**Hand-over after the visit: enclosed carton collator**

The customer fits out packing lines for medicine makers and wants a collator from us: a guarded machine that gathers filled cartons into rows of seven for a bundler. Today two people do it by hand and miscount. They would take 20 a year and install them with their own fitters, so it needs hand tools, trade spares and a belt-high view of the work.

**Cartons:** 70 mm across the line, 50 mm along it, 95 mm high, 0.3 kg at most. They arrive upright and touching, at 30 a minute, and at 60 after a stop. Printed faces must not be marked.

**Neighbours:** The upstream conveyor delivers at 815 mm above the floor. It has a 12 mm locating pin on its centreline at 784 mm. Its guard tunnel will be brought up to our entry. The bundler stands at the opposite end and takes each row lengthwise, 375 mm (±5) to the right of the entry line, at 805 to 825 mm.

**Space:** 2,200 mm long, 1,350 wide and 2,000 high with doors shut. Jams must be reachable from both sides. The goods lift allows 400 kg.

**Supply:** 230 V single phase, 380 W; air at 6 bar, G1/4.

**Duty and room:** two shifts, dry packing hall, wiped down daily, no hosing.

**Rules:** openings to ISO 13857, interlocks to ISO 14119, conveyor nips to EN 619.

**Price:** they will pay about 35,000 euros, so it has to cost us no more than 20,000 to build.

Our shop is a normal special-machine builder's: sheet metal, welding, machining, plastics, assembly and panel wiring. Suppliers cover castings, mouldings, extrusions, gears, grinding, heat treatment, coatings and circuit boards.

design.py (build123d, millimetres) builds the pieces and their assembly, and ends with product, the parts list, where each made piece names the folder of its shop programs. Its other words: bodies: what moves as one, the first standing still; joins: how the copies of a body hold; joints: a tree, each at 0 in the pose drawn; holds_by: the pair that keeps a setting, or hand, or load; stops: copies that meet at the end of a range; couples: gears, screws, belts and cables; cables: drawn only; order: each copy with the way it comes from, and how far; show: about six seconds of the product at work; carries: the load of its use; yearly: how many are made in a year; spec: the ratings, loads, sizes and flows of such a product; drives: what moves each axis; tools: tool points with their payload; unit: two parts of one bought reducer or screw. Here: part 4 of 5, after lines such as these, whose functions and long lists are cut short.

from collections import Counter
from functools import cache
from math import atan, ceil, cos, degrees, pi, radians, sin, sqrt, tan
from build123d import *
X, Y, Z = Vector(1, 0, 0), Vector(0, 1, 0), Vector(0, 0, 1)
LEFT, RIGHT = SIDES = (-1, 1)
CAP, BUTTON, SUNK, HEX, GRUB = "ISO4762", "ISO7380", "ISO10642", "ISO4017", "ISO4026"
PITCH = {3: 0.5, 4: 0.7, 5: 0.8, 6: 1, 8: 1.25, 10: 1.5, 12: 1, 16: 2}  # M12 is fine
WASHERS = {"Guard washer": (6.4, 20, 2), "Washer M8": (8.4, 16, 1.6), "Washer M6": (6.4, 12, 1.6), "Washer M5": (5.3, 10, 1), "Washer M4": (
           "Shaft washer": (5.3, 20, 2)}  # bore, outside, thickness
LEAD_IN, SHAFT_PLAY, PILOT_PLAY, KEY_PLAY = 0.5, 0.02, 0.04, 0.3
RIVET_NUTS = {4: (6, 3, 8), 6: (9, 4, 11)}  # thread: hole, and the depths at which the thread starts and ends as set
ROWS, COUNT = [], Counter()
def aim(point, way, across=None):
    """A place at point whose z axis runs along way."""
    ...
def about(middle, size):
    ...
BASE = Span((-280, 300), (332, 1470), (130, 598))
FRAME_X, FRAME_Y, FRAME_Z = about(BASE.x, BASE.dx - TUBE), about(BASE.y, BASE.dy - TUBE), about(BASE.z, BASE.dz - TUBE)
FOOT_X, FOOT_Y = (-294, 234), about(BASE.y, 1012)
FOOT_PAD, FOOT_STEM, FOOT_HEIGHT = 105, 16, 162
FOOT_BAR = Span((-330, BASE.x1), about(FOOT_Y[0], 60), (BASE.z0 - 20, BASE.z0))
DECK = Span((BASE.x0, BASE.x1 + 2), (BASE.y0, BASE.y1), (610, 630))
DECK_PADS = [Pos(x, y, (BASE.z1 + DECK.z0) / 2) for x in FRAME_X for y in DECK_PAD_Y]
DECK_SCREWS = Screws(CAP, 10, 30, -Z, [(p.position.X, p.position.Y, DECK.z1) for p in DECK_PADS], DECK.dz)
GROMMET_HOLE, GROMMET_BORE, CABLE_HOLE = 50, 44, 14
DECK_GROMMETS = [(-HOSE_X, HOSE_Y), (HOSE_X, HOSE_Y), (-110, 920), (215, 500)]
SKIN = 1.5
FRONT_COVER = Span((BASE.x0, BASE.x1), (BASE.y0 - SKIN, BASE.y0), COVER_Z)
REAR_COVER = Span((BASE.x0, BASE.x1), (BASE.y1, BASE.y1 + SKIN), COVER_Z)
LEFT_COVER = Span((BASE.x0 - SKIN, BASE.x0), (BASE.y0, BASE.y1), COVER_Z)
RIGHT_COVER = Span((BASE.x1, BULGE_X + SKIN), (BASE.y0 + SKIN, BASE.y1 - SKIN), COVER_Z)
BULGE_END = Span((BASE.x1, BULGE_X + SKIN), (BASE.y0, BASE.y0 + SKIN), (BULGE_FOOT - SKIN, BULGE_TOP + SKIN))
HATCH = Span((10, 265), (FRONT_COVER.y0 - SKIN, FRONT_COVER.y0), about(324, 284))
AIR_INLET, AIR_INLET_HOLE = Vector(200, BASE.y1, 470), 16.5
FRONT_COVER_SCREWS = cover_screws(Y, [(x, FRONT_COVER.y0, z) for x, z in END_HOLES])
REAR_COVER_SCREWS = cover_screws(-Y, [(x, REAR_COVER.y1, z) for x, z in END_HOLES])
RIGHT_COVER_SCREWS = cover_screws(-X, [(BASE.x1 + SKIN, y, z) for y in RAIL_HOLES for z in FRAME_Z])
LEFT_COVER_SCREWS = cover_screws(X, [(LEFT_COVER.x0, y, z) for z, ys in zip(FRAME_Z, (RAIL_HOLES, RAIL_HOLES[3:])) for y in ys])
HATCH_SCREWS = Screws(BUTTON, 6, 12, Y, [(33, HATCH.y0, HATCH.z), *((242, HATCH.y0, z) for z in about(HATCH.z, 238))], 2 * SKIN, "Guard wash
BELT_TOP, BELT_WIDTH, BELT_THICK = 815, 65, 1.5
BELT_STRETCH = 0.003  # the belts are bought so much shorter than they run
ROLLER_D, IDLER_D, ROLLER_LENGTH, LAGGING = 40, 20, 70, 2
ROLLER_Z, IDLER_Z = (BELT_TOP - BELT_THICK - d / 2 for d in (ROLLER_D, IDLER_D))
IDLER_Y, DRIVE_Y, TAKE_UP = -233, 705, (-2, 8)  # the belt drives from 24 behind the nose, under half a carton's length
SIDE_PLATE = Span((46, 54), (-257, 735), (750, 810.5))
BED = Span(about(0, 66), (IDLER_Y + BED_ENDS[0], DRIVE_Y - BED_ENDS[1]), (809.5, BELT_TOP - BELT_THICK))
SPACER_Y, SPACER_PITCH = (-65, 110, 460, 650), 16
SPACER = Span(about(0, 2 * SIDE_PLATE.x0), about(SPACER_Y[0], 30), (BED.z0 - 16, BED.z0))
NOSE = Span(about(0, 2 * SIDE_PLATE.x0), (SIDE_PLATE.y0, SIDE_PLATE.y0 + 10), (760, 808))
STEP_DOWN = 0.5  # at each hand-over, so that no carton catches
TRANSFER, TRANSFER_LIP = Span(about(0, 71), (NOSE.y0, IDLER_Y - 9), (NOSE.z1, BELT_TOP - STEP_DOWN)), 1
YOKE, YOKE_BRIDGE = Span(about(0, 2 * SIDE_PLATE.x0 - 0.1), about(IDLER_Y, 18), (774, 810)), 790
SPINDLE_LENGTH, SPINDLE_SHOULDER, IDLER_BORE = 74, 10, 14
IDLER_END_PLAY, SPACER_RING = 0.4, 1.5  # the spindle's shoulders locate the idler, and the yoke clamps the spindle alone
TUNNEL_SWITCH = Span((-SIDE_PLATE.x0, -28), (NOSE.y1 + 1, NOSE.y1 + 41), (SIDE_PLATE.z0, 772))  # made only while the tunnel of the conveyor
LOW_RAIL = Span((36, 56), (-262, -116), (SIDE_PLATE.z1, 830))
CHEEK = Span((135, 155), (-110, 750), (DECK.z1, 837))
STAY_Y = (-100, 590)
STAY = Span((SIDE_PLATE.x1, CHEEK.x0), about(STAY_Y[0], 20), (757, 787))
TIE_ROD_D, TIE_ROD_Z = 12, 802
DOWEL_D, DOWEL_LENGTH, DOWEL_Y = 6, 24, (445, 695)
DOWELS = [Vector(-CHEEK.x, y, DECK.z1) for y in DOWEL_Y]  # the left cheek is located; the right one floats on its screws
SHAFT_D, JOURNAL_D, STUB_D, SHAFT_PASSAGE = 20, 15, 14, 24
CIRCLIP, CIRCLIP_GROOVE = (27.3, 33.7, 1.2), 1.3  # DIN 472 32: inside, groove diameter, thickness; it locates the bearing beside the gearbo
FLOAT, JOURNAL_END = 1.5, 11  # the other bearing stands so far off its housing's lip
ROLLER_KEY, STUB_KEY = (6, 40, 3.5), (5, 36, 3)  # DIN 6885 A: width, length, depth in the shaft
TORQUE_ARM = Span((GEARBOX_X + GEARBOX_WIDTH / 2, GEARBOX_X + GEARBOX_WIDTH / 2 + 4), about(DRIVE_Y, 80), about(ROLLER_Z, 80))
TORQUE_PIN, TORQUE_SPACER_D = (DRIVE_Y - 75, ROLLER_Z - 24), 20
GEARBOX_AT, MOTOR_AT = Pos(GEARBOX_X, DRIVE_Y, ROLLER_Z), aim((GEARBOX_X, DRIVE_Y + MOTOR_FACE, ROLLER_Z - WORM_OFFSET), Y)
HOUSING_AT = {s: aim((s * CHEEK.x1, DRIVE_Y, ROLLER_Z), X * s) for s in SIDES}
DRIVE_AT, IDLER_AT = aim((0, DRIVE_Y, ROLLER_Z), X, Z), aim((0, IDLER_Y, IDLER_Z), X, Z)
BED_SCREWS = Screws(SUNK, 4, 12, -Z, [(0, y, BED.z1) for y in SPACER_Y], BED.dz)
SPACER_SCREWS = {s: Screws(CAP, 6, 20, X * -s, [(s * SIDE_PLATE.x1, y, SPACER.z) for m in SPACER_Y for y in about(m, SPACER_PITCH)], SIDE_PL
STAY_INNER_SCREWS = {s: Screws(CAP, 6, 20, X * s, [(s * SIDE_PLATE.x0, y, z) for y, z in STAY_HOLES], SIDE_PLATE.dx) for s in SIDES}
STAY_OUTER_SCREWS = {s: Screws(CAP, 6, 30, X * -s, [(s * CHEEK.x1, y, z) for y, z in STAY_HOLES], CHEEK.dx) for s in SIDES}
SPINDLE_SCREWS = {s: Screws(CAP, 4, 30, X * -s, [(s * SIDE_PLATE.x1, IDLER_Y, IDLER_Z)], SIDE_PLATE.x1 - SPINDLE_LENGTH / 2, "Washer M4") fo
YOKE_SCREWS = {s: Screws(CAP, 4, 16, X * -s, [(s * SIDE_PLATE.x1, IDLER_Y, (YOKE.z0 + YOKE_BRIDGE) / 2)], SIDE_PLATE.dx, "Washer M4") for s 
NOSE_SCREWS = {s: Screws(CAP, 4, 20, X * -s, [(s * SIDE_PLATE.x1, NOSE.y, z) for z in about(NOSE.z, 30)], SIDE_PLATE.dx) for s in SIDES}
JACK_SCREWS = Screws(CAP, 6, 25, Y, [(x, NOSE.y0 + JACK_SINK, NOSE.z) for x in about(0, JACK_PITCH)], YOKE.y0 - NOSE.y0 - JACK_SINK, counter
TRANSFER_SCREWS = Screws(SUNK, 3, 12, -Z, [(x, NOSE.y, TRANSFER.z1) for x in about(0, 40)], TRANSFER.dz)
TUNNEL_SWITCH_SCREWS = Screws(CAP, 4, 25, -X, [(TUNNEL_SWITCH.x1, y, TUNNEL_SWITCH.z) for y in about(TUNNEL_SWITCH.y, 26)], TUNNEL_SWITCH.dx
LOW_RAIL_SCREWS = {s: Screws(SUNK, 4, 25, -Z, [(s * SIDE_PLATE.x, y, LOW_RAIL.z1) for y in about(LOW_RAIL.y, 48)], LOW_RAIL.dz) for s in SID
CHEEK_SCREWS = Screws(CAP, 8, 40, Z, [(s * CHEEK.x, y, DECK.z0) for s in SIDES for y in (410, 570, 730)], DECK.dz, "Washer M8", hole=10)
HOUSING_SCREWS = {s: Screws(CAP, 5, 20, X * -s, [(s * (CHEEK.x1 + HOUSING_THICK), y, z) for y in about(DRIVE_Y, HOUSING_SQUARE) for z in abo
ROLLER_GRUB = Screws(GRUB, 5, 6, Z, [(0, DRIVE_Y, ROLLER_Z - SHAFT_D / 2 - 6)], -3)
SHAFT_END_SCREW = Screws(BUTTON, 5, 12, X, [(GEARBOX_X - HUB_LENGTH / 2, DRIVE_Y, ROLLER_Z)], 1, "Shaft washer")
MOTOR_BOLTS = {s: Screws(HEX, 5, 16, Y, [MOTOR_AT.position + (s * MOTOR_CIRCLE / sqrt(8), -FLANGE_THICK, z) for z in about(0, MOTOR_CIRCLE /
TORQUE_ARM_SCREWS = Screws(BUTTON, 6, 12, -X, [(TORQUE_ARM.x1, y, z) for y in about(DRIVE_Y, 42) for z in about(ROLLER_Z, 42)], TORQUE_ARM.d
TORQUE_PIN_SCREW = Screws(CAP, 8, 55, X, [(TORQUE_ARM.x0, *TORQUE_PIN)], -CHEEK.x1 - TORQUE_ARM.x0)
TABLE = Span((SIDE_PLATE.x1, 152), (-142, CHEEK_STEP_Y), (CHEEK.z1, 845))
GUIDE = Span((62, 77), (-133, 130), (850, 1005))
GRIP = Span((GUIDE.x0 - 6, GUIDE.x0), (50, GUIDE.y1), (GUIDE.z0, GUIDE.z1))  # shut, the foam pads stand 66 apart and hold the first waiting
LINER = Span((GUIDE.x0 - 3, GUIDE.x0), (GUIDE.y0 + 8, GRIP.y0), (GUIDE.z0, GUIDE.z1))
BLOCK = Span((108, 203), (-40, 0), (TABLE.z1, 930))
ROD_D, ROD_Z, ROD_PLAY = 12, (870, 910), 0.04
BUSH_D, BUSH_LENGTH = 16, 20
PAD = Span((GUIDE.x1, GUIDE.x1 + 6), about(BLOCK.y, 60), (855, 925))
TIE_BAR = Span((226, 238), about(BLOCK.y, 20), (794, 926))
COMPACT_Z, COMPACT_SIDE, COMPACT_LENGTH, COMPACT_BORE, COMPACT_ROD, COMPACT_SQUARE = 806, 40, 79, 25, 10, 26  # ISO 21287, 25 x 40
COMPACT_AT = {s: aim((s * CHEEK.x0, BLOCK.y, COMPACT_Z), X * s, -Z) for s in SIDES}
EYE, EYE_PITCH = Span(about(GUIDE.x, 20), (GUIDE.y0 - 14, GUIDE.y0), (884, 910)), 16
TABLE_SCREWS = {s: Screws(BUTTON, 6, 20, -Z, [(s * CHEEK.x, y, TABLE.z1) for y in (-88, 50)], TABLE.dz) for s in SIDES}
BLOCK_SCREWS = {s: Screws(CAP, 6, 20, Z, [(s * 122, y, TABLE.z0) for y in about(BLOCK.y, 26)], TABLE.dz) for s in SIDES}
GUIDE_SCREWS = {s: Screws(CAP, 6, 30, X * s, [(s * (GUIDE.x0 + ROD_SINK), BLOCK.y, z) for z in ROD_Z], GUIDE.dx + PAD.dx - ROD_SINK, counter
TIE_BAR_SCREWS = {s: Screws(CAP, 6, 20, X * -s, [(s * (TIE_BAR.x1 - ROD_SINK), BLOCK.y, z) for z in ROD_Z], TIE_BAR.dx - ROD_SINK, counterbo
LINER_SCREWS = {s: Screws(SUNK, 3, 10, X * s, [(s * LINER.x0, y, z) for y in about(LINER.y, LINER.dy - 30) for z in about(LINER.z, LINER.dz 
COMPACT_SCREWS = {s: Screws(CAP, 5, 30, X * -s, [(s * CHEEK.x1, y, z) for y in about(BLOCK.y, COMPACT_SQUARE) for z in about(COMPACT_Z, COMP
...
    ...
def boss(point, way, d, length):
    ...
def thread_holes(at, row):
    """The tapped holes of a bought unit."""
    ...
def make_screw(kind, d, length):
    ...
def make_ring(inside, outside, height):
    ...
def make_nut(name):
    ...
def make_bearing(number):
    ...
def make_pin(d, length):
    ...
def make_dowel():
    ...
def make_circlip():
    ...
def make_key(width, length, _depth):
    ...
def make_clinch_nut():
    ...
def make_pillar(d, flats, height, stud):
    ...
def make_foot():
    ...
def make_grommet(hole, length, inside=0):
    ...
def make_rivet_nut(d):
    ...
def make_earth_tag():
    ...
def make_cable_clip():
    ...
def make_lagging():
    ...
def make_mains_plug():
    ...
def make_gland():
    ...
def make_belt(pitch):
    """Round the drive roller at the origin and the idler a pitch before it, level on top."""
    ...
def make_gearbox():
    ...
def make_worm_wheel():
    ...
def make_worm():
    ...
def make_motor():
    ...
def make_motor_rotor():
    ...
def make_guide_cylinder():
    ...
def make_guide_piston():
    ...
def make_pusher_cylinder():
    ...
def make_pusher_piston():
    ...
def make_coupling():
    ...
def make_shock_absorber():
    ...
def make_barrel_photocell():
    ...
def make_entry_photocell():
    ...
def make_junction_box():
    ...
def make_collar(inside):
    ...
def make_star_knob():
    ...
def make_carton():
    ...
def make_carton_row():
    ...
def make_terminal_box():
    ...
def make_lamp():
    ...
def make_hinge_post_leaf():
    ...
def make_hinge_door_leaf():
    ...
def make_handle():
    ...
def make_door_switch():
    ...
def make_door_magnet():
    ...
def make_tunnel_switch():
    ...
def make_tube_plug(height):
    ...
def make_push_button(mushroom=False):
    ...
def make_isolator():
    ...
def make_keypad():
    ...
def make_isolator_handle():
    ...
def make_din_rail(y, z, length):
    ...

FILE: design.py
def make_duct():
    length, width, height = DUCT
    with BuildPart() as duct:
        brick(about(0, length), about(0, width), (0, height))
        brick(about(0, length), about(0, width - 4), (2, height), Mode.SUBTRACT)
        with Locations((0, 0, height)), GridLocations(25, 0, 16, 1):
            Box(10, width, 2 * (height - 12), mode=Mode.SUBTRACT)
        clearance_holes(on_backplate(DUCT_Y, DUCT_Z), DUCT_SCREWS)
    return duct.part


@cache
def make_rail_unit(width, height, depth):
    """Switchgear for a 35 mm rail: a case with terminal shoulders and two claws behind."""
    with BuildPart() as unit:
        brick(about(0, width), about(0, height), (-3, depth - 15))
        brick(about(0, width), about(0, height - 36), (0, depth))
        brick(about(0, width), about(0, DIN_WIDTH), (-1, 0), Mode.SUBTRACT)
        brick(about(0, width), about(0, DIN_WIDTH - 1), (-3, 0), Mode.SUBTRACT)
    return unit.part


def make_valve_block():
    v = VALVES
    with BuildPart() as valves:
        brick(about(0, v.dx), (0, v.dy / 2), about(0, v.dz))
        for x in VALVE_X:
            brick(about(x - v.x, 22), (-v.dy / 2, 0), about(0, v.dz))
            for z in VALVE_Z:
                boss((x - v.x, -v.dy / 2, z - v.z), -Y, 12, 14)
        thread_holes(v.at, VALVE_SCREWS)
    return valves.part


def make_air_set():
    a = AIR_SET
    with BuildPart() as unit:
        Box(*a.size)
        boss((22, 0, 0), -Z, 38, 105)
        boss((22, 0, 0), Z, 32, 65)
        boss((22, 0, 0), Y, 40, 45)
        for x in (-38, -16):  # the two channels of the dump valve
            brick(about(x, 20), about(0, 30), (0, 60))
        boss((-27, 0, 0), -Z, 24, 55)  # pressure switch
        thread_holes(a.at, AIR_SET_SCREWS)
    return unit.part


def make_air_inlet():
    with BuildPart() as inlet:
        hexagon(22, 0, 14)
        disc(16, -16, 0)
        disc(13.16, 2, 14, Mode.SUBTRACT)  # G1/4
        Hole(3.1)
    return inlet.part


# ================================================================ assembly
def each(part, places):
    return [place * part for place in places]

def screws(kind, d, length):
    rows = [r for r in ROWS if (r.kind, r.d, r.length) == (kind, d, length)]
    return each(make_screw(kind, d, length), [aim(seat - r.way * r.lift, -r.way) for r in rows for seat in r.seats])


def washers(name):
    return each(make_ring(*WASHERS[name]), [aim(seat, -r.way) for r in ROWS if r.washer == name for seat in r.seats])


def rivet_nuts(d):
    return each(make_rivet_nut(d), [aim(seat + r.way * r.grip, -r.way) for r in ROWS if r.rivet_nuts and r.d == d for seat in r.seats])


def rail_units(name):
    return [on_backplate(y, DIN_RAILS[rail][1], DIN_HEIGHT) * make_rail_unit(*size) for rail, y, *size in GEAR[name]]


def turned(side):
    """Half a turn for the left one of a pair."""
    return Rot(0, 0, 180 if side == LEFT else 0)


if __name__ == "__main__":
    idler_rings, drive_rings = make_bearing("688"), make_bearing("6002")
    fronts, rears, gears = (Pos(), OUT_FRONT), (Pos(), OUT_REAR), (Pos(), OUT_GEAR)  # the lane's copy, then the outfeed's
    idler_seats = [front * aim((s * ROLLER_LENGTH / 2, IDLER_Y, IDLER_Z), X * -s) for front in fronts for s in SIDES]
    housings = [*HOUSING_AT.values(), *OUT_HOUSING_AT.values()]
    drive_seats = [housing * Pos(0, 0, -play) for housing, play in zip(housings, (0, FLOAT, FLOAT, 0))]
    nut_seats = [aim(seat + r.way * r.grip, r.way) for r in ROWS if r.nuts for seat in r.seats]
    assembly = Compound(children=[
        *each(make_frame_rail(), [Pos(x, BASE.y, z) * turned(s) * Rot(roll, 0, 0) for z, roll in zip(FRAME_Z, (180, 0)) for s, x in zip(SIDES, FRAME_X)]),  # Frame rail
        *each(make_frame_cross_rail(), [Pos(BASE.x, y, z) * turned(-s) for z in FRAME_Z for s, y in zip(SIDES, FRAME_Y)]),  # Frame cross rail
        *each(make_frame_leg(), [Pos(x, y, BASE.z) * turned(-s) for x in FRAME_X for s, y in zip(SIDES, FRAME_Y)]),  # Frame leg
        CABINET_RAIL.at * make_cabinet_rail(),  # Cabinet rail-1
        *each(make_foot_bar(), [Pos(FOOT_BAR.x, y, FOOT_BAR.z) for y in FOOT_Y]),  # Foot bar
        *each(make_deck_pad(), DECK_PADS),  # Deck pad
        *each(make_foot(), [Pos(x, y, 0) for y in FOOT_Y for x in FOOT_X]),  # Levelling foot
        *each(make_nut("Foot nut"), [aim((x, y, FOOT_BAR.z0), -Z) for y in FOOT_Y for x in FOOT_X]),  # Foot nut
        DECK.at * make_deck(),  # Deck-1
        *each(make_cleat(), CLEATS),  # Cleat
        *each(make_grommet(GROMMET_HOLE, DECK.dz + 2, GROMMET_BORE), [Pos(x, y, DECK.z1) for x, y in DECK_GROMMETS]),  # Deck grommet
        *each(make_dowel(), [Pos(p - Z * (DOWEL_LENGTH / 2)) for p in DOWELS]),  # Dowel
        FRONT_COVER.at * make_front_cover(),  # Front cover-1
        HATCH.at * make_hatch(),  # Hatch-1
        *each(make_clinch_nut(), [aim(seat + Y * HATCH_SCREWS.grip, Y) for seat in HATCH_SCREWS.seats] + [aim((CABINET_FRONT.x1, seat.Y, seat.Z), X) for seat in LID_SCREWS.seats]),  # Clinch nut
        REAR_COVER.at * make_rear_cover(),  # Rear cover-1
        LEFT_COVER.at * make_left_cover(),  # Left cover-1
        RIGHT_COVER.at * make_right_cover(),  # Right cover-1
        *each(make_right_cover_end(), [Pos(BULGE_END.x, y, BULGE_END.z) for y in about(BASE.y, BASE.dy - SKIN)]),  # Right cover end
        *each(make_cheek(), [CHEEK.on(s) for s in SIDES]),  # Cheek
        *each(make_side_plate(), [SIDE_PLATE.on(s) for s in SIDES]),  # Side plate
        *each(make_bed_spacer(), [*(Pos(0, y, SPACER.z) for y in SPACER_Y), *(Pos(OUT_X, y, z) for y, z in OUT_SPACERS)]),  # Bed spacer
        BED.at * make_slider_bed(),  # Slider bed-1
        *each(make_stay(), [Pos(s * STAY.x, y, STAY.z) * turned(s) for s in SIDES for y in STAY_Y]),  # Stay
        *each(make_tie_rod(), [aim((s * STAY.x0, STAY.y, TIE_ROD_Z), X * s) for s in SIDES]),  # Tie rod
        *each(make_nose_block(), [front * NOSE.at for front in fronts]),  # Nose block
        TRANSFER.at * make_transfer_plate(),  # Transfer plate-1
        TUNNEL_SWITCH.at * make_tunnel_switch(),  # Tunnel switch-1
        *each(make_yoke(), [front * YOKE.at for front in fronts]),  # Yoke
        *each(make_low_rail(), [LOW_RAIL.on(s) * turned(s) for s in SIDES]),  # Low rail
        *each(make_idler(), [front * IDLER_AT for front in fronts]),  # Idler
        *each(make_idler_spindle(), [front * IDLER_AT for front in fronts]),  # Idler spindle
        *each(idler_rings[0], idler_seats),  # Idler bearing inner ring
        *each(idler_rings[1], idler_seats),  # Idler bearing outer ring
        *each(make_ring(8.1, SPINDLE_SHOULDER, SPACER_RING), [seat * Rot(180, 0, 0) for seat in idler_seats]),  # Spacer ring
        DRIVE_AT * make_drive_shaft(),  # Drive shaft-1
        OUT_DRIVE_AT * make_outfeed_shaft(),  # Outfeed shaft-1
        *each(make_drive_roller(), [rear * DRIVE_AT for rear in rears]),  # Drive roller
        *each(make_lagging(), [rear * DRIVE_AT for rear in rears]),  # Roller lagging
        *each(make_key(*ROLLER_KEY), [rear * Pos(0, DRIVE_Y, ROLLER_Z + SHAFT_D / 2 - ROLLER_KEY[2]) for rear in rears]),  # Roller key
        *each(make_key(*STUB_KEY), [Pos(box.position + Z * (STUB_D / 2 - STUB_KEY[2])) for box in (GEARBOX_AT, OUT_GEARBOX_AT)]),  # Gearbox key
        *each(drive_rings[0], drive_seats),  # Drive bearing inner ring
        *each(drive_rings[1], drive_seats),  # Drive bearing outer ring
        *each(make_circlip(), [housing * Pos(0, 0, -CIRCLIP[2]) for housing in (housings[0], housings[3])]),  # Circlip
        *each(make_bearing_housing(), housings),  # Bearing housing
        Pos(0, DRIVE_Y, ROLLER_Z) * make_belt(DRIVE_Y - IDLER_Y),  # Belt-1
        Pos(OUT_AXIS) * make_belt(OUT_DRIVE_Y - OUT_IDLER_Y),  # Outfeed belt-1
        *each(make_gearbox(), [gear * GEARBOX_AT for gear in gears]),  # Gearbox
        *each(make_worm_wheel(), [aim(box.position, X, Z) for box in (GEARBOX_AT, OUT_GEARBOX_AT)]),  # Worm wheel
        *each(make_worm(), [gear * MOTOR_AT for gear in gears]),  # Worm
        *each(make_motor(), [gear * MOTOR_AT for gear in gears]),  # Motor stator
        *each(make_motor_rotor(), [gear * MOTOR_AT for gear in gears]),  # Motor rotor
        *each(make_torque_arm(), [TORQUE_ARM.at, Pos(OUT_TORQUE_ARM.position)]),  # Torque arm
        *each(make_torque_spacer(), [aim((TORQUE_ARM.x1, *TORQUE_PIN), X), aim(OUT_TORQUE_PIN, X)]),  # Torque spacer
        *each(make_outfeed_side_plate(), [p.at for p in OUT_PLATES.values()]),  # Outfeed side plate
        OUT_BED.at * make_outfeed_bed(),  # Outfeed bed-1
        *each(make_outfeed_bracket(), [Pos(OUT_BRACKET.x, y, OUT_BRACKET.z) for y in OUT_FOOT_Y[:2]]),  # Outfeed bracket
        OUT_RAILS[LEFT].at * make_outfeed_left_rail(),  # Outfeed left rail-1
        OUT_RAILS[RIGHT].at * make_outfeed_right_rail(),  # Outfeed right rail-1
        TUNNEL.at * make_outfeed_tunnel(),  # Outfeed tunnel-1
        NIP_COVER.at * make_nip_cover(),  # Nip cover-1
        EYE_BRACKET.at * make_sensor_bracket(),  # Sensor bracket-1
        *each(make_table(), [TABLE.on(LEFT) * Rot(0, 180, 0), TABLE.at]),  # Table
        *each(make_guide_block(), [BLOCK.on(s) * turned(s) for s in SIDES]),  # Guide block
        *each(make_ring(ROD_D, BUSH_D + 0.04, BUSH_LENGTH), [aim((s * x, BLOCK.y, z), X * s) for s in SIDES for x in (BLOCK.x0 + 1, BLOCK.x1 - 1 - BUSH_LENGTH) for z in ROD_Z]),  # Guide bush
        GUIDE.on(LEFT) * make_left_guide(),  # Left guide-1
        GUIDE.at * make_right_guide(),  # Right guide-1
        *each(make_guide_liner(), [LINER.on(s) * turned(s) for s in SIDES]),  # Guide liner
        *each(make_grip_pad(), [GRIP.on(s) for s in SIDES]),  # Grip pad
        *each(make_guide_pad(), [PAD.on(s) for s in SIDES]),  # Guide pad
        *each(make_guide_rod(), [aim((s * PAD.x1, BLOCK.y, z), X * s) for s in SIDES for z in ROD_Z]),  # Guide rod
        *each(make_collar(ROD_D), [aim((s * PAD.x1, BLOCK.y, z), X * s, Z) for s in SIDES for z in ROD_Z]),  # Rod collar
        *each(make_tie_bar(), [TIE_BAR.on(s) * turned(s) for s in SIDES]),  # Tie bar
        *each(make_guide_cylinder(), COMPACT_AT.values()),  # Guide cylinder
        *each(make_guide_piston(), COMPACT_AT.values()),  # Guide piston

        *each(make_nut("Thin nut M8"), [aim((s * x, BLOCK.y, COMPACT_Z), X * (s * way)) for s in SIDES for x, way in ((TIE_BAR.x0, -1), (TIE_BAR.x1, 1))]),  # Thin nut M8
        *each(make_entry_photocell(), [EYE.on(s) for s in SIDES]),  # Entry photocell
        JUNCTION_POST.at * make_junction_post(),  # Junction post-1
        JUNCTION.at * make_junction_box(),  # Junction box-1
        *each(make_cable_clip(), [CLIP_AT, RAIL_CLIP_AT]),  # Cable clip
        SLIDE_PLATE.at * make_slide_plate(),  # Slide plate-1
        Pos(*SLIDE_POST, DECK.z1) * make_slide_post(),  # Slide post-1
        OUTER_BLOCK.at * make_end_block(),  # End block-1
        *each(make_shaft_support(), [Pos(x, y, INNER_BLOCK.z) for x, y in INNER_BLOCKS]),  # Shaft support
        *each(make_cross_shaft(), [aim((SLIDE_PLATE.x0, y, CROSS_Z), X) for y in CROSS_Y]),  # Cross shaft
        *each(make_collar(CROSS_D), [*(aim((OUTER_BLOCK.x1, y, CROSS_Z), X) for y in CROSS_Y), Pos(SENSOR_POST.x, SENSOR_POST.y, CLAMP.z1 + CLAMP_RANGE[1])]),  # Shaft collar
        CARRIAGE.at * make_carriage(),  # Carriage-1
        *each(make_ring(CROSS_D + 0.02, BALL_BUSH_D + 0.05, BALL_BUSH_LENGTH), [aim((x, y, CROSS_Z), X) for x in (CARRIAGE.x0 + LEAD_IN, CARRIAGE.x1 - LEAD_IN - BALL_BUSH_LENGTH) for y in CROSS_Y]),  # Ball bushing
        LUG.at * make_drive_lug(),  # Drive lug-1
        Pos(*LUGS[1], LUG.z) * make_striker(),  # Striker-1
        RAM_BRACKET.at * make_cylinder_bracket(),  # Cylinder bracket-1
        RAM_AT * make_pusher_cylinder(),  # Pusher cylinder-1
        RAM_AT * make_pusher_piston(),  # Pusher piston-1
        RAM_AT * Pos(0, 0, RAM_BRACKET.dx) * make_nut("Nose nut"),  # Nose nut-1
        aim((LUG.x0, LUG.y, RAM_Z), X) * make_coupling(),  # Rod coupling-1
        *each(make_nut("Thin nut M8"), [aim((LUG.x0 - COUPLING_LENGTH, LUG.y, RAM_Z), -X), aim((LUG.x1, LUG.y, RAM_Z), X)]),  # Thin nut M8
        *each(make_absorber_bracket(), [b.at for b in DAMPER_BRACKETS.values()]),  # Absorber bracket
        *each(make_shock_absorber(), [aim((x, STRIKER_Y, RAM_Z), X * s) for s, x in DAMPER_TIPS.items()]),  # Shock absorber
        *each(make_nut("Lock nut M12"), [aim((b.x + s * b.dx / 2, b.y, RAM_Z), X * s) for s, b in DAMPER_BRACKETS.items()]),  # Lock nut M12
        *each(make_barrel_photocell(), [aim(FULL_EYE, X), aim(ROW_EYE, X), aim(OUT_EYE, -X)]),  # Barrel photocell
        *each(make_nut("Lock nut M12"), [aim((OUTER_BLOCK.x1, FULL_EYE.Y, FULL_EYE.Z), X), aim((CLAMP.x1, ROW_EYE.Y, ROW_EYE.Z), X), aim((EYE_BRACKET.x1, OUT_EYE.Y, OUT_EYE.Z), X)]),  # Lock nut M12
        PUSHER_COVER.at * make_pusher_cover(),  # Pusher cover-1
        PUSHER_FACE.at * make_pusher_face(),  # Pusher face-1
        FENCE.at * make_fence(),  # Fence-1
        DRIVE_COVER.at * make_drive_cover(),  # Drive cover-1
        *each(make_cover_post(), [Pos(x, y, COVER_POST.z) for x, y in COVER_POSTS]),  # Cover post
        DEAD_PLATE.at * make_dead_plate(),  # Dead plate-1
        *each(make_table_post(), [Pos(x, y, DECK.z1) for x, y in TABLE_POSTS]),  # Table post
        END_STOP.at * make_end_stop(),  # End stop-1
        FRONT_RAIL.at * make_front_rail(),  # Front rail-1
        *each(make_carton(), [Pos(0, y, CARTON.z) for y in (*CARTON_ROW, CARTON.y)]),  # Carton
        *each(make_carton_row(), [Pos(x, ROW.y, ROW.z - (OUT_DROP if x == OUT_X else STEP_DOWN)) for x in ROWS_X]),  # Carton row
        COLUMN.at * make_column(),  # Column-1
        PIPE.at * make_cable_pipe(),  # Cable pipe-1
        HEAD_BLOCK.at * make_head_block(),  # Head block-1
        HEAD_PLATE.at * make_head_plate(),  # Head plate-1
        *each(make_grommet(CABLE_HOLE, HEAD_PLATE.dz - 1, 10), [*(Pos(x, y, HEAD_PLATE.z1) for x, y in HEAD_WAYS), aim((PIPE.x, PIPE.y, DECK.z0), -Z)]),  # Small grommet
        ARM.at * make_plate_arm(),  # Plate arm-1
        BACK_PLATE.at * make_stack_plate(),  # Stack plate-1
        TERMINAL_BOX.at * make_terminal_box(),  # Terminal box-1
        Pos(LAMP_ROOT) * make_lamp(),  # Work lamp-1
        Pos(SENSOR_POST.x, SENSOR_POST.y, SENSOR_POST.z0) * make_sensor_post(),  # Sensor post-1
        CLAMP.at * make_sensor_clamp(),  # Sensor clamp-1
        aim((CLAMP.x, SENSOR_POST.y1 - ROD_PLAY / 2 + KNOB_LENGTH, CLAMP.z), Y) * make_star_knob(),  # Star knob-1
        FRONT_POST[LEFT].at * make_left_front_post(),  # Left front post-1
        FRONT_POST[RIGHT].at * make_right_front_post(),  # Right front post-1
        REAR_POST[LEFT].at * make_left_rear_post(),  # Left rear post-1
        REAR_POST[RIGHT].at * make_right_rear_post(),  # Right rear post-1
        *each(make_top_rail(), [TOP_RAIL[s].at for s in SIDES]),  # Top rail
        *each(make_end_rail(), [END_RAIL.at, Pos(END_RAIL.x, REAR_MID, TOP_MID) * Rot(0, 0, 180)]),  # End rail
        BOTTOM_RAIL[LEFT].at * make_left_bottom_rail(),  # Left bottom rail-1
        BOTTOM_RAIL[RIGHT].at * make_right_bottom_rail(),  # Right bottom rail-1
        DOOR_POST[LEFT].at * make_left_door_post(),  # Left door post-1
        DOOR_POST[RIGHT].at * make_right_door_post(),  # Right door post-1
        CORNER_PLATE.at * make_corner_plate(),  # Corner plate-1
        CROSSBAR.at * make_crossbar(),  # Crossbar-1
        STEP_POST.at * make_step_post(),  # Step post-1
        STEP_RAIL.at * make_step_rail(),  # Step rail-1
        RISER.at * make_riser(),  # Riser-1
        BEARER[LEFT].at * make_left_bearer(),  # Left bearer-1
        BEARER[RIGHT].at * make_right_bearer(),  # Right bearer-1
        REAR_BEARER.at * make_rear_bearer(),  # Rear bearer-1
        *each(make_tube_plug(POST), TUBE_PLUGS),  # Tube plug
        *each(make_tube_plug(REAR_BEARER.dz), BEARER_PLUGS),  # Bearer plug
        *each(make_bearer_bar(), [Pos(x, y, BEARER_BAR.z) for x, y in BEARER_BARS]),  # Bearer bar
        SILL.at * make_sill(),  # Sill-1
        FRONT_FLOOR.at * make_front_floor(),  # Front floor-1
        LEFT_FLOOR.at * make_left_floor(),  # Left floor-1
        RIGHT_FLOORS[0].at * make_right_front_floor(),  # Right front floor-1
        RIGHT_FLOORS[1].at * make_right_rear_floor(),  # Right rear floor-1
        FRONT_PANE.at * make_front_pane(),  # Front pane-1
        STEP_PANE.at * make_step_pane(),  # Step pane-1
        REAR_PANE.at * make_rear_pane(),  # Rear pane-1
        REAR_DOOR[LEFT].at * make_left_rear_door(),  # Left rear door-1
        REAR_DOOR[RIGHT].at * make_right_rear_door(),  # Right rear door-1
        ROOF.at * make_roof(),  # Roof-1
        DOOR[LEFT].at * make_left_door(),  # Left door-1
        DOOR[RIGHT].at * make_right_door(),  # Right door-1
        STILE[LEFT].at * make_left_door_stile(),  # Left door stile-1
        STILE[RIGHT].at * make_right_door_stile(),  # Right door stile-1
        REAR_STILE[LEFT].at * make_left_rear_door_stile(),  # Left rear door stile-1
        REAR_STILE[RIGHT].at * make_right_rear_door_stile(),  # Right rear door stile-1
        *each(make_hinge_post_leaf(), HINGES),  # Hinge post leaf
        *each(make_hinge_door_leaf(), HINGES),  # Hinge door leaf
        *each(make_handle(), HANDLES),  # Door handle
        *each(make_door_switch(), SWITCHES),  # Door switch
        *each(make_door_magnet(), SWITCHES),  # Door magnet
        HOOD_TOP.at * make_hood_top(),  # Hood top-1
        HOOD_FRONT.at * make_hood_front(),  # Hood front-1
        HOOD_SIDE[LEFT].at * make_hood_left_side(),  # Hood left side-1
        HOOD_SIDE[RIGHT].at * make_hood_right_side(),  # Hood right side-1
        TRAY.at * make_hood_tray(),  # Hood tray-1
        *each(make_hood_strip(), [s.at for s in STRIPS.values()]),  # Hood strip
        CABINET.at * make_cabinet_shell(),  # Cabinet shell-1
        CABINET_END.at * make_cabinet_near_end(),  # Cabinet near end-1
        Pos(0, CABINET.dy - CABINET_SHEET, 0) * CABINET_END.at * make_cabinet_far_end(),  # Cabinet far end-1
        CABINET_FRONT.at * make_cabinet_front(),  # Cabinet front-1
        DESK.at * make_desk(),  # Desk-1
        FASCIA_AT * make_fascia(),  # Fascia-1
        LID.at * make_cabinet_cover(),  # Cabinet cover-1
        *each(make_pillar(6, 10, LID.dx - SKIN, 8), [aim((CABINET.x0, seat.Y, seat.Z), -X) for seat in LID_SCREWS.seats]),  # Cover pillar
        BACKPLATE.at * make_backplate(),  # Backplate-1
        *each(make_pin(6, 20), [aim((CABINET.x1, y, z), -X) for y, z in STUDS]),  # Backplate stud
        *each(make_nut("Nut M6"), [aim((x, y, z), -X) for x in (CABINET.x1 - CABINET_SHEET, BACKPLATE.x0) for y, z in STUDS]),  # Backplate nut
        *each(make_pin(6, 16), [aim((CABINET.x1, y, z), -X) for y, z in EARTH_STUDS] + [COVER_STUD]),  # Earth stud
        *each(make_nut("Nut M6"), [aim((x, y, z), -X) for x in (CABINET.x1 - CABINET_SHEET, BACKPLATE.x1 - TAG_THICK) for y, z in EARTH_STUDS] + [EARTH_TAGS[-1] * Pos(0, 0, z) for z in (-NUT_HEIGHT, TAG_THICK)]),  # Earth nut
        *each(make_earth_tag(), EARTH_TAGS),  # Earth tag
        PLUG_AT * make_mains_plug(),  # Mains plug-1
        *each(make_grommet(GLAND_HOLE, 5), [aim((x, CABINET.y0, z), -Y) for x, z in SPARE_HOLES]),  # Blind grommet
        *each(make_gland(), [*GLANDS, aim(OUT_GLAND, Y)]),  # Cable gland
        *each(make_nut("Gland nut"), [g * Pos(0, 0, -CABINET_SHEET) * Rot(180, 0, 0) for g in GLANDS] + [aim(AIR_INLET, -Y), aim(OUT_GLAND - Y * SKIN, -Y)]),  # Gland nut
        *each(make_grommet(GROMMET_HOLE, 5, GROMMET_BORE), [*(aim(way, X) for way in CABINET_WAYS), aim(AIR_WAY, Y)]),  # Sheet grommet
        *each(make_din_rail(*DIN_RAILS[0]), [on_backplate(y, z) for y, z, _ in DIN_RAILS[:2]]),  # DIN rail
        on_backplate(*DIN_RAILS[2][:2]) * make_din_rail(*DIN_RAILS[2]),  # Short DIN rail-1
        on_backplate(DUCT_Y, DUCT_Z) * make_duct(),  # Wiring duct-1
        *rail_units("Breaker"),  # Breaker
        *rail_units("Contactor"),  # Contactor
        *rail_units("Inverter"),  # Inverter
        *rail_units("Power supply"),  # Power supply
        *rail_units("Safety relay"),  # Safety relay
        *rail_units("PLC"),  # PLC
        *rail_units("Terminal row"),  # Terminal row
        BOARD_AT * make_valve_board(),  # Valve board-1
        *each(make_pillar(3, 5.5, BOARD_PILLAR, 6), [BOARD_AT * Pos(x, y, -BOARD_PILLAR) for x, y in BOARD_HOLES]),  # Board pillar
        on_desk(STOP_Y) * make_push_button(mushroom=True),  # Emergency stop-1
        *each(make_push_button(), [on_desk(y) for y in RED_Y]),  # Red button
        *each(make_push_button(), [on_desk(y) for y in GREEN_Y]),  # Green button
        *each(make_ring(22, 29, 6), [*(on_desk(y, -6) for y in (STOP_Y, *RED_Y, *GREEN_Y)), ISOLATOR_AT * Pos(0, 0, -SKIN - 6)]),  # Ring nut
        on_desk(KEYPAD_Y) * make_keypad(),  # Keypad-1
        ISOLATOR_AT * make_isolator_handle(),  # Isolator handle-1
        on_backplate(ISOLATOR_Y, ISOLATOR_Z) * make_isolator(),  # Isolator-1
        AIR_BRACKET.at * make_air_bracket(),  # Air bracket-1
        VALVES.at * make_valve_block(),  # Valve block-1
        AIR_SET.at * make_air_set(),  # Air set-1
        aim(AIR_INLET + Y * SKIN, Y) * make_air_inlet(),  # Air inlet-1
        *screws(SUNK, 3, 10),  # Countersunk screw M3x10
        *screws(SUNK, 3, 12),  # Countersunk screw M3x12
        *screws(SUNK, 4, 12),  # Countersunk screw M4x12
        *screws(SUNK, 4, 25),  # Countersunk screw M4x25
        *screws(SUNK, 4, 30),  # Countersunk screw M4x30
        *screws(SUNK, 6, 25),  # Countersunk screw M6x25
        *screws(HEX, 5, 16),  # Hex bolt M5x16
        *screws(GRUB, 5, 6),  # Set screw M5x6
        *screws(CAP, 3, 20),  # Cap screw M3x20
        *screws(CAP, 4, 16),  # Cap screw M4x16
        *screws(CAP, 4, 20),  # Cap screw M4x20
        *screws(CAP, 4, 25),  # Cap screw M4x25
        *screws(CAP, 4, 30),  # Cap screw M4x30
        *screws(CAP, 4, 35),  # Cap screw M4x35
        *screws(CAP, 5, 16),  # Cap screw M5x16
        *screws(CAP, 5, 20),  # Cap screw M5x20
        *screws(CAP, 5, 30),  # Cap screw M5x30
        *screws(CAP, 6, 12),  # Cap screw M6x12
        *screws(CAP, 6, 20),  # Cap screw M6x20
        *screws(CAP, 6, 25),  # Cap screw M6x25
        *screws(CAP, 6, 30),  # Cap screw M6x30
        *screws(CAP, 6, 35),  # Cap screw M6x35
        *screws(CAP, 6, 45),  # Cap screw M6x45
        *screws(CAP, 8, 25),  # Cap screw M8x25
        *screws(CAP, 8, 30),  # Cap screw M8x30
        *screws(CAP, 8, 35),  # Cap screw M8x35
        *screws(CAP, 8, 40),  # Cap screw M8x40
        *screws(CAP, 8, 50),  # Cap screw M8x50
        *screws(CAP, 8, 55),  # Cap screw M8x55
        *screws(CAP, 10, 30),  # Cap screw M10x30
        *screws(BUTTON, 3, 6),  # Button screw M3x6
        *screws(BUTTON, 4, 6),  # Button screw M4x6
        *screws(BUTTON, 4, 10),  # Button screw M4x10
        *screws(BUTTON, 4, 12),  # Button screw M4x12
        *screws(BUTTON, 5, 8),  # Button screw M5x8
        *screws(BUTTON, 5, 12),  # Button screw M5x12
        *screws(BUTTON, 6, 10),  # Button screw M6x10
        *screws(BUTTON, 6, 12),  # Button screw M6x12
        *screws(BUTTON, 6, 16),  # Button screw M6x16
        *screws(BUTTON, 6, 20),  # Button screw M6x20
        *rivet_nuts(4),  # Rivet nut M4
        *rivet_nuts(6),  # Rivet nut M6
        *washers("Guard washer"),  # Guard washer
        *washers("Washer M8"),  # Washer M8
        *washers("Washer M6"),  # Washer M6
        *washers("Washer M5"),  # Washer M5
        *washers("Washer M4"),  # Washer M4
        *washers("Shaft washer"),  # Shaft washer
        *each(make_ring(*WASHERS["Washer M6"]), nut_seats),  # Nut washer
        *each(make_nut("Nut M6"), [seat * Pos(0, 0, WASHERS["Washer M6"][2]) for seat in nut_seats]),  # Nut M6
    ])


# ================================================================ product
ALUMINIUM, STAINLESS, FREE_STAINLESS, MILD_STEEL, SHEET_STEEL, ACETAL = "aluminium 6061-T6", "stainless steel 304", "stainless steel 303", "mild steel S235", "steel DC01", "acetal (POM)"
GREY, WARM_GREY, WHITE = "#868884 paint", "#a39d92 paint", "#eeeeea paint"


def made(material, finish, *names):
    return {name: {"folder": name.lower().replace(" ", "_"), "material": material, "finish": finish} for name in names}


def bought(name, finish, grams, *threads, **more):
    return {"bought": name, "finish": finish, "grams": grams, **({"threads": list(threads)} if threads else {}), **more}


def belt_for(pitch):
    length = (2 * pitch + pi * ((ROLLER_D + IDLER_D) / 2 + BELT_THICK)) / (1 + BELT_STRETCH)
    return f"PU conveyor belt {BELT_WIDTH} x {BELT_THICK} x {length:.0f} for rollers from {IDLER_D}, with a plastic hinge lace, laced length within 3"


def thread(male, d, pitch, z0, z1):
    return {"male": male, "d": d, "pitch": pitch, "from": [0, 0, z0], "to": [0, 0, z1]}


def threads_for(at, row, count=None):
    """The tapped holes that a row of screws finds in the bought unit at `at`."""
    ends = [[list((at.inverse() * Pos(seat + row.way * depth)).position) for depth in (row.grip, row.grip + row.thread_depth)] for seat in row.seats[:count]]
    return [{"male": False, "d": row.d, "pitch": PITCH[row.d], "from": a, "to": b} for a, b in ends]


def copies(name, *numbers):
    return [f"{name}-{n}" for n in numbers]


def held_by(*rows):
    return [copy for row in rows for copy in row.copies + row.washers]


def put(what, way=None, travel=60, **more):
    return {"put": [what] if isinstance(what, str) else what, **({"from": list(way), "travel": travel} if way is not None else {}), **more}


def fasten(*rows, reach=None):
    """Washers, screws and nuts. reach: the way out from a place that is shut in."""
    steps = []
    for row in rows:
        steps += [put(row.washers, -row.way, 10)] if row.washers else []
        steps += [put(row.copies, path=[list(row.way * (-row.length - 2)), list(reach)]) if reach else put(row.copies, -row.way, row.length + 2)]
        steps += [put(row.nut_washers, row.way, 15), put(row.nuts, row.way, 15)] if row.nuts else []
    return steps


def set_nuts(*rows):
    return [put(row.rivet_nuts, -row.way, 15) for row in rows]


def group(name, *steps):
    return {"group": name, "steps": list(steps)}


def laid(d, finish, *corners):
    """A fixed cable or hose along straight runs, with a bend of four diameters' radius at each corner."""
    corners = [Vector(c) for c in corners]
    ways = [(b - a).normalized() for a, b in zip(corners, corners[1:])]
    points = [(corners[0], ways[0])]
    for corner, a, b in zip(corners[1:], ways, ways[1:]):
        lead = 4 * d * tan(radians(a.get_angle(b)) / 2)
        points += [(corner - a * lead, a), (corner + b * lead, b)]
    points.append((corners[-1], ways[-1]))
    return {"d": d, "finish": finish, "through": [["frame", list(p), list(way)] for p, way in points]}


def hung(d, finish, body, *points):
    """A cable that hangs in a loop: points with directions, the first of them on `body`."""
    return {"d": d, "finish": finish, "through": [["frame" if k else body, list(p), list(Vector(way).normalized())] for k, (p, way) in enumerate(points)]}


def spliced(loop, run):
    return {**loop, "through": loop["through"] + run["through"]}


def terminal(name, copy=0, edge=1, along=0):
    """A terminal on the upper (1) or lower (-1) shoulder of a unit on the rails."""
    rail, y, _, height, depth = GEAR[name][copy]
    return Vector(BACKPLATE.x0 - DIN_HEIGHT - depth + 15, y + along, DIN_RAILS[rail][1] + edge * (height / 2 - 9))


def link(a, b, d=4, finish="black rubber", x=-435):
    """A lead between two terminals in the cabinet."""
    return laid(d, finish, a, (x, a.Y, a.Z), (x, b.Y, b.Z), b)


def to_terminal(end, x):
    return (x, end.Y, end.Z), end


GEARBOX_UNIT = "worm gearbox reducer 10:1, centres 40, hollow shaft 14 with keyway, IEC 56 B14 input, lip seals"
MOTOR_UNIT = "three-phase motor 230 V 90 W 1400 rpm, IEC 56 B14, IP55"
GUIDE_UNIT = "compact air cylinder ISO 21287 25 x 40, double acting, extended rod M8, with throttles and two reed switches"
PUSHER_UNIT = "air cylinder ISO 6432 20 x 100, double acting, with throttles and two reed switches"
HINGE_UNIT = "polyamide guard hinge 80 x 80 with steel pin and 90 degree stop"
ISOLATOR_UNIT = "isolator switch 230 V 16 A, two poles, base mounted, with its shaft and lockable door-coupling handle"  # the handle slips off the shaft with the cover
PIECES = {
    **made(MILD_STEEL, GREY, "Frame rail", "Frame cross rail", "Frame leg", "Cabinet rail", "Foot bar", "Deck pad"),
    **made(SHEET_STEEL, GREY, "Front cover", "Hatch", "Rear cover", "Left cover", "Right cover", "Right cover end"),
    **made(SHEET_STEEL, WARM_GREY, "Cabinet shell", "Cabinet near end", "Cabinet far end", "Cabinet front", "Desk", "Cabinet cover"),
    **made(SHEET_STEEL, WHITE, "Fascia"),
    **made("galvanised steel DX51D", "zinc steel", "Air bracket"),
    **made(ALUMINIUM, "aluminium", "Deck", "Cheek", "Side plate", "Bed spacer", "Stay", "Nose block", "Low rail", "Bearing housing", "Torque spacer", "Guide block",
           "Left guide", "Right guide", "Guide pad", "Tie bar", "Junction post", "Slide plate", "Slide post", "End block", "Shaft support", "Carriage", "Drive lug",
           "Cylinder bracket", "Absorber bracket", "Cover post", "Table post", "Head plate", "Plate arm", "Stack plate", "Sensor clamp", "Hood strip", "Backplate",
           "Front rail", "Outfeed side plate", "Outfeed bracket", "Outfeed left rail", "Outfeed right rail", "Sensor bracket", "Left door stile", "Right door stile",
           "Left rear door stile", "Right rear door stile"),
    **made(ALUMINIUM, "black anodised aluminium", "Yoke", "Cable pipe"),
    **made(ALUMINIUM, "#8f8c74 paint", "Column", "Head block"),
    **made(ALUMINIUM, WHITE, "Sill"),

    **made(STAINLESS, "stainless steel", "Slider bed", "Torque arm", "Table", "Pusher cover", "Fence", "Drive cover", "Dead plate", "Striker", "Left front post", "Right front post",
           "Left rear post", "Right rear post", "Top rail", "End rail", "Left bottom rail", "Right bottom rail", "Crossbar", "Step post", "Step rail",
           "Riser", "Left bearer", "Right bearer", "Rear bearer", "Bearer bar", "Left door post", "Right door post", "Corner plate", "Cleat", "Outfeed bed", "Outfeed tunnel", "Nip cover"),
    **made(FREE_STAINLESS, "stainless steel", "Tie rod", "Idler", "Idler spindle", "Drive shaft", "Outfeed shaft", "Drive roller", "Guide rod", "Sensor post"),
    **made("hardened shaft steel", "chrome", "Cross shaft"),
    **made(ACETAL, "#23261f plastic", "Guide liner", "Pusher face", "Transfer plate"),
    **made(ACETAL, "#d9d8cf plastic", "End stop"),
    **made("foam", "#23261f plastic", "Grip pad"),
    **made("PC", "clear", "Front pane", "Step pane", "Rear pane", "Left rear door", "Right rear door", "Roof", "Left door", "Right door", "Hood top", "Hood front", "Hood left side", "Hood right side", "Front floor"),
    **made("PET", "clear", "Hood tray", "Left floor", "Right front floor", "Right rear floor"),  # cuts clean under the laser and bends hot without drying
    **made("FR4", "green plastic", "Valve board"),
    **{row.name: {"bought": f"{row.kind} M{row.d}x{row.length}", "finish": "stainless steel"} for row in ROWS},
    "Nut M6": {"bought": "ISO4032 M6"}, "Backplate nut": {"bought": "ISO4032 M6"}, "Thin nut M8": {"bought": "ISO4035 M8"}, "Foot nut": {"bought": "ISO4032 M16"},
    "Lock nut M12": {"bought": "ISO4035 M12x1", "finish": "blackened steel"}, "Washer M6": {"bought": "ISO7089 M6"}, "Dowel": {"bought": f"ISO2338 {DOWEL_D}x{DOWEL_LENGTH}"},
    "Nut washer": {"bought": "ISO7089 M6"}, "Washer M4": {"bought": "ISO7089 M4"}, "Clinch nut": {"bought": "CLINCH M6"}, "Backplate stud": {"bought": "STUD M6x20"}, "Cable gland": {"bought": "GLAND M16"},
    "Earth stud": {"bought": "STUD M6x16"}, "Earth nut": {"bought": "ISO4032 M6"}, "Washer M5": {"bought": "ISO7089 M5"}, "Washer M8": {"bought": "ISO7089 M8"},
    **{f"Rivet nut M{d}": bought(f"knurled blind rivet nut M{d} with a small countersunk head", "stainless steel", d ** 3 / 80, thread(False, d, PITCH[d], -start, -end)) for d, (_, start, end) in RIVET_NUTS.items()},
    "Idler bearing inner ring": {"bought": "BEARING 688"}, "Idler bearing outer ring": {"bought": "BEARING 688"},
    "Drive bearing inner ring": {"bought": "BEARING 6002"}, "Drive bearing outer ring": {"bought": "BEARING 6002"},
    "Guard washer": bought("wide nylon washer 6.4 x 20 x 2", "black plastic", 0.6, material="PA6"),
    "Shaft washer": bought("wide washer 5.3 x 20 x 2", "stainless steel", 4.5),
    "Spacer ring": bought(f"spacer ring 8 x 10 x {SPACER_RING}", "stainless steel", 0.4),
    "Circlip": bought("internal circlip DIN 472 32 x 1.2", "stainless steel", 2.2, material="stainless spring steel 301", flexible=True),
    "Earth tag": bought("ring terminal M6, angled, for the earth wire", "zinc steel", 2, material="copper"),
    "Mains plug": bought("mains plug CEE 7/7, 230 V 16 A, on a cord 3 x 1.5 mm2", "black plastic", 60),
    "Cable clip": bought("cable P-clip 8, for M6", "grey plastic", 2, material="PA6"),
    "Small grommet": bought("cable grommet 14", "black rubber", 1, material="rubber"),
    "Blind grommet": bought("blind grommet 16.5", "black rubber", 2, material="rubber"),
    "Gland nut": bought("lock nut M16x1.5", "zinc steel", 7, thread(False, 16, 1.5, 0, 5)),
    "Nose nut": bought("cylinder nose nut M22x1.5", "zinc steel", 24, thread(False, 22, 1.5, 0, 8)),
    "Cover pillar": bought("hexagon spacer M6 x 15, male and female", "zinc steel", 9, thread(True, 6, 1, 0, -8), thread(False, 6, 1, 15, 3)),
    "Board pillar": bought("hexagon spacer M3 x 10, male and female", "brass", 2, thread(True, 3, 0.5, 0, -6), thread(False, 3, 0.5, 10, 3)),
    "Levelling foot": bought("levelling foot M16, pad 105, 10 kN", "#d5d9dc paint", 480, thread(True, FOOT_STEM, 2, 38, FOOT_HEIGHT), material="steel"),
    "Deck grommet": bought("cable bush 50 x 22", "black rubber", 14, material="rubber"),
    "Sheet grommet": bought("cable grommet 50", "black rubber", 6, material="rubber"),
    "Tube plug": bought("ribbed tube plug 40 x 40", "black plastic", 7, material="LDPE"),
    "Bearer plug": bought("ribbed tube plug 40 x 80", "black plastic", 13, material="LDPE"),
    "Belt": bought(belt_for(DRIVE_Y - IDLER_Y), "black rubber", 220, material="rubber"),  # changed by drawing the lace's pin; drawn endless
    "Outfeed belt": bought(belt_for(OUT_DRIVE_Y - OUT_IDLER_Y), "#c4c3b6 plastic", 335, material="rubber"),
    "Roller lagging": bought("rubber roller sleeve 36 x 40 x 70", "black rubber", 20, material="rubber NBR"),
    "Roller key": bought("parallel key DIN 6885 A 6 x 6 x 40", "stainless steel", 11),
    "Gearbox key": bought("parallel key DIN 6885 A 5 x 5 x 36", "stainless steel", 7),
    "Gearbox": bought(GEARBOX_UNIT, "#e2571b paint", 1900, *threads_for(GEARBOX_AT, TORQUE_ARM_SCREWS), material="aluminium"),
    "Worm wheel": bought(GEARBOX_UNIT, "steel", 600),
    "Worm": bought(GEARBOX_UNIT, "steel", 220),
    "Motor stator": bought(MOTOR_UNIT, "#6e3524 paint", 2100, *(t for row in MOTOR_BOLTS.values() for t in threads_for(MOTOR_AT, row)), material="aluminium"),
    "Motor rotor": bought(MOTOR_UNIT, "steel", 1100),
    "Guide cylinder": bought(GUIDE_UNIT, "aluminium", 240, *threads_for(COMPACT_AT[RIGHT], COMPACT_SCREWS[RIGHT])),
    "Guide piston": bought(GUIDE_UNIT, "stainless steel", 95, thread(True, 8, 1.25, TIE_BAR.x0 - CHEEK.x0 - 14, TIE_BAR.x1 - CHEEK.x0 + 7)),
    "Pusher cylinder": bought(PUSHER_UNIT, "aluminium", 210, thread(True, RAM_NOSE, 1.5, 0, RAM_NOSE_LENGTH)),
    "Pusher piston": bought(PUSHER_UNIT, "stainless steel", 80, thread(True, RAM_ROD, 1.25, RAM_REACH - 20, RAM_REACH)),
    "Rod coupling": bought("floating rod coupling M8", "zinc steel", 55, thread(True, 8, 1.25, 0, COUPLING_STUD), thread(False, 8, 1.25, -COUPLING_LENGTH, 13 - COUPLING_LENGTH)),
    "Shock absorber": bought("hydraulic shock absorber M12x1 with stop cap, 5 J", "blackened steel", 35, thread(True, 12, 1, 5, DAMPER_LENGTH - 5)),
    "Guide bush": bought("sintered bronze bush 12 x 16 x 20", "bronze", 12, material="sintered bronze"),
    "Ball bushing": bought("sealed linear ball bushing KH1630-PP", "steel", 28),
    "Rod collar": bought("clamp collar 12 x 22 x 8 with its screw", "stainless steel", 16),
    "Shaft collar": bought("clamp collar 16 x 30 x 12 with its screw", "blackened steel", 45),
    "Entry photocell": bought("through-beam photocell 24 V 20 mA, sender or receiver", "stainless steel", 25),
    "Barrel photocell": bought("diffuse photocell M12x1, 24 V 20 mA, class 1 laser with a 3 mm spot and background suppression, set between 20 and 350 mm", "chrome", 25, thread(True, 12, 1, 0, 12 - SENSOR_LENGTH)),
    "Junction box": bought("sensor junction box, 2 x M12, 24 V", "grey plastic", 90),
    "Star knob": bought("star knob screw M6 x 16 with a brass tip", "black plastic", 14, thread(True, 6, 1, 0, -KNOB_LENGTH)),
    "Terminal box": bought("steel terminal box 200 x 200 x 80, IP65, with terminals", "#a9aaa8 paint", 1900, *threads_for(TERMINAL_BOX.at, BOX_SCREWS), material="steel"),
    "Work lamp": bought("LED machine lamp on a jointed arm, 24 V 6 W", "#dcdcd8 paint", 750, *threads_for(Pos(LAMP_ROOT), LAMP_SCREWS), material="aluminium"),
    "Hinge post leaf": bought(HINGE_UNIT, "black plastic", 60),
    "Hinge door leaf": bought(HINGE_UNIT, "black plastic", 40, *threads_for(HINGES[0], HINGE_DOOR_SCREWS[LEFT], 2)),
    "Door handle": bought("bow handle 180, M6", "black plastic", 80, *threads_for(HANDLES[0], HANDLE_SCREWS[LEFT])),
    "Door switch": bought("coded safety switch for series wiring, with magnetic catch 30 N, two channels, 24 V", "stainless steel", 110),
    "Door magnet": bought("coded magnet for the safety switch", "stainless steel", 60),
    "Tunnel switch": bought("coded safety switch, range 15 mm, two channels, 24 V; its magnet goes on the tunnel upstream", "black plastic", 35),
    "DIN rail": bought("top-hat rail EN 60715 35 x 7.5 x 420", "zinc steel", 140),
    "Short DIN rail": bought("top-hat rail EN 60715 35 x 7.5 x 160", "zinc steel", 55),
    "Wiring duct": bought("slotted wiring duct 40 x 60 x 420", "grey plastic", 145),
    "Breaker": bought("circuit breaker 230 V C6, two poles, with rail clip", "white plastic", 230),
    "Contactor": bought("contactor 9 A with mirror contact, coil 24 V 4 W, with rail clip", "dark grey plastic", 420),
    "Inverter": bought("frequency inverter 230 V 0.25 kW 1.7 A, with rail clip", "dark grey plastic", 800),
    "Power supply": bought("power supply 230 V to 24 V 5 A, with rail clip", "aluminium", 600),
    "Safety relay": bought("safety relay 24 V, two channels, monitored reset and feedback loop, with rail clip", "yellow plastic", 200),
    "PLC": bought("PLC 24 V, 24 inputs, 16 outputs 0.5 A, with rail clip", "grey plastic", 450),
    "Terminal row": bought("row of 28 terminals 2.5 mm2 with earth terminals, with rail clip", "grey plastic", 260),
    "Emergency stop": bought("one-piece emergency stop, latching mushroom 40, two break contacts, 24 V 3 A, for a 22.5 hole", "#c8281e plastic", 45, thread(True, 22, 1.5, 0, -14)),
    "Red button": bought("one-piece push button, red, 24 V 3 A, for a 22.5 hole", "#c8281e plastic", 20, thread(True, 22, 1.5, 0, -14)),
    "Green button": bought("one-piece push button, green, 24 V 3 A, for a 22.5 hole", "#14603f plastic", 20, thread(True, 22, 1.5, 0, -14)),
    "Ring nut": bought("ring nut M22x1.5", "black plastic", 3, thread(False, 22, 1.5, 0, 6)),
    "Keypad": bought("self-adhesive membrane keypad with display, 24 V", "#d8dadc plastic", 45),
    "Isolator handle": bought(ISOLATOR_UNIT, "#a3261c plastic", 50, thread(True, 22, 1.5, 0, -14)),
    "Isolator": bought(ISOLATOR_UNIT, "black plastic", 170),
    "Valve block": bought("manifold with three 5/2 solenoid valves 24 V 2 W, G1/8", "aluminium", 750, *threads_for(VALVES.at, VALVE_SCREWS)),
    "Air set": bought("lockable valve, filter regulator, monitored two-channel dump valve with soft start 24 V 6 W and pressure switch, G1/4", "grey plastic", 1400, *threads_for(AIR_SET.at, AIR_SET_SCREWS)),
    "Air inlet": bought("bulkhead fitting G1/4 to 6 mm hose", "brass", 45, thread(True, 16, 1.5, 0, -16), thread(False, 13.16, 1.337, 14, 2)),
    "Carton": bought("filled carton 70 x 50 x 95", "white paint", 100, material="card", prop=True),
    "Carton row": bought("row of seven filled cartons", "white paint", 700, material="card", prop=True),
}
for name, room, d, holes in (("Foot bar", FOOT_BAR, FOOT_STEM, [((x, FOOT_BAR.y, FOOT_BAR.z0), Z * FOOT_BAR.dz) for x in FOOT_X]),
                             ("End block", OUTER_BLOCK, SENSOR_D, [((OUTER_BLOCK.x0, FULL_EYE.Y, FULL_EYE.Z), X * OUTER_BLOCK.dx)]),
                             ("Sensor bracket", EYE_BRACKET, SENSOR_D, [((EYE_BRACKET.x0, OUT_EYE.Y, OUT_EYE.Z), X * EYE_BRACKET.dx)]),
                             ("Sensor clamp", CLAMP, SENSOR_D, [((CLAMP.x0, ROW_EYE.Y, ROW_EYE.Z), X * CLAMP.dx)]),
                             ("Absorber bracket", DAMPER_BRACKETS[RIGHT], SENSOR_D, [((DAMPER_BRACKETS[RIGHT].x0, STRIKER_Y, RAM_Z), X * DAMPER_BRACKETS[RIGHT].dx)])):
    mouths = [(Vector(mouth) - room.at.position, run) for mouth, run in holes]
    PIECES[name]["threads"] = [{"male": False, "d": d, "pitch": PITCH[d], "from": list(mouth), "to": list(mouth + run)} for mouth, run in mouths]

NUMBER, HAND = {LEFT: 1, RIGHT: 2}, {LEFT: "Left", RIGHT: "Right"}
PUSHED, SHOVED = [f"carton {n + 1}" for n in range(ROW_COUNT)], [f"row {n + 1}" for n in range(len(ROWS_X) - 1)]
ROW_EXIT, DEGREES_PER_MM = OUT_DRIVE_Y - ROW.y1, degrees(1 / (BELT_TOP - ROLLER_Z))


def belt_bodies(prefix, n, shaft, *rows):
    pair = (2 * n - 1, 2 * n)
    return {f"{prefix}drive roller": [shaft, *(f"{name}-{n}" for name in ("Drive roller", "Roller lagging", "Roller key", "Gearbox key", "Worm wheel")), *copies("Drive bearing inner ring", *pair), *held_by(*rows)],
            f"{prefix}idler": [f"Idler-{n}", *copies("Idler bearing outer ring", *pair)], f"{prefix}motor rotor": [f"Motor rotor-{n}", f"Worm-{n}"]}


BODIES = {
    "frame": [],
    **belt_bodies("", 1, "Drive shaft-1", ROLLER_GRUB, SHAFT_END_SCREW),
    **belt_bodies("outfeed ", 2, "Outfeed shaft-1", OUT_ROLLER_GRUB, OUT_SHAFT_END_SCREW),
    "pusher": ["Carriage-1", *copies("Ball bushing", 1, 2, 3, 4), "Drive lug-1", "Striker-1", "Pusher piston-1", "Rod coupling-1", *copies("Thin nut M8", 5, 6), "Pusher cover-1",
               "Pusher face-1", "Fence-1", *held_by(LUG_SCREWS, PUSHER_COVER_SCREWS, PUSHER_FACE_SCREWS, FENCE_SCREWS, PUSHER_TOP_SCREWS)],
    "row sensor": ["Sensor clamp-1", "Star knob-1", "Barrel photocell-2", "Lock nut M12-4"],
    **{name: [f"Carton-{n + 1}"] for n, name in enumerate([*PUSHED, "next carton"])},
    **{name: [f"Carton row-{n + 1}"] for n, name in enumerate([*SHOVED, "finished row"])},
}
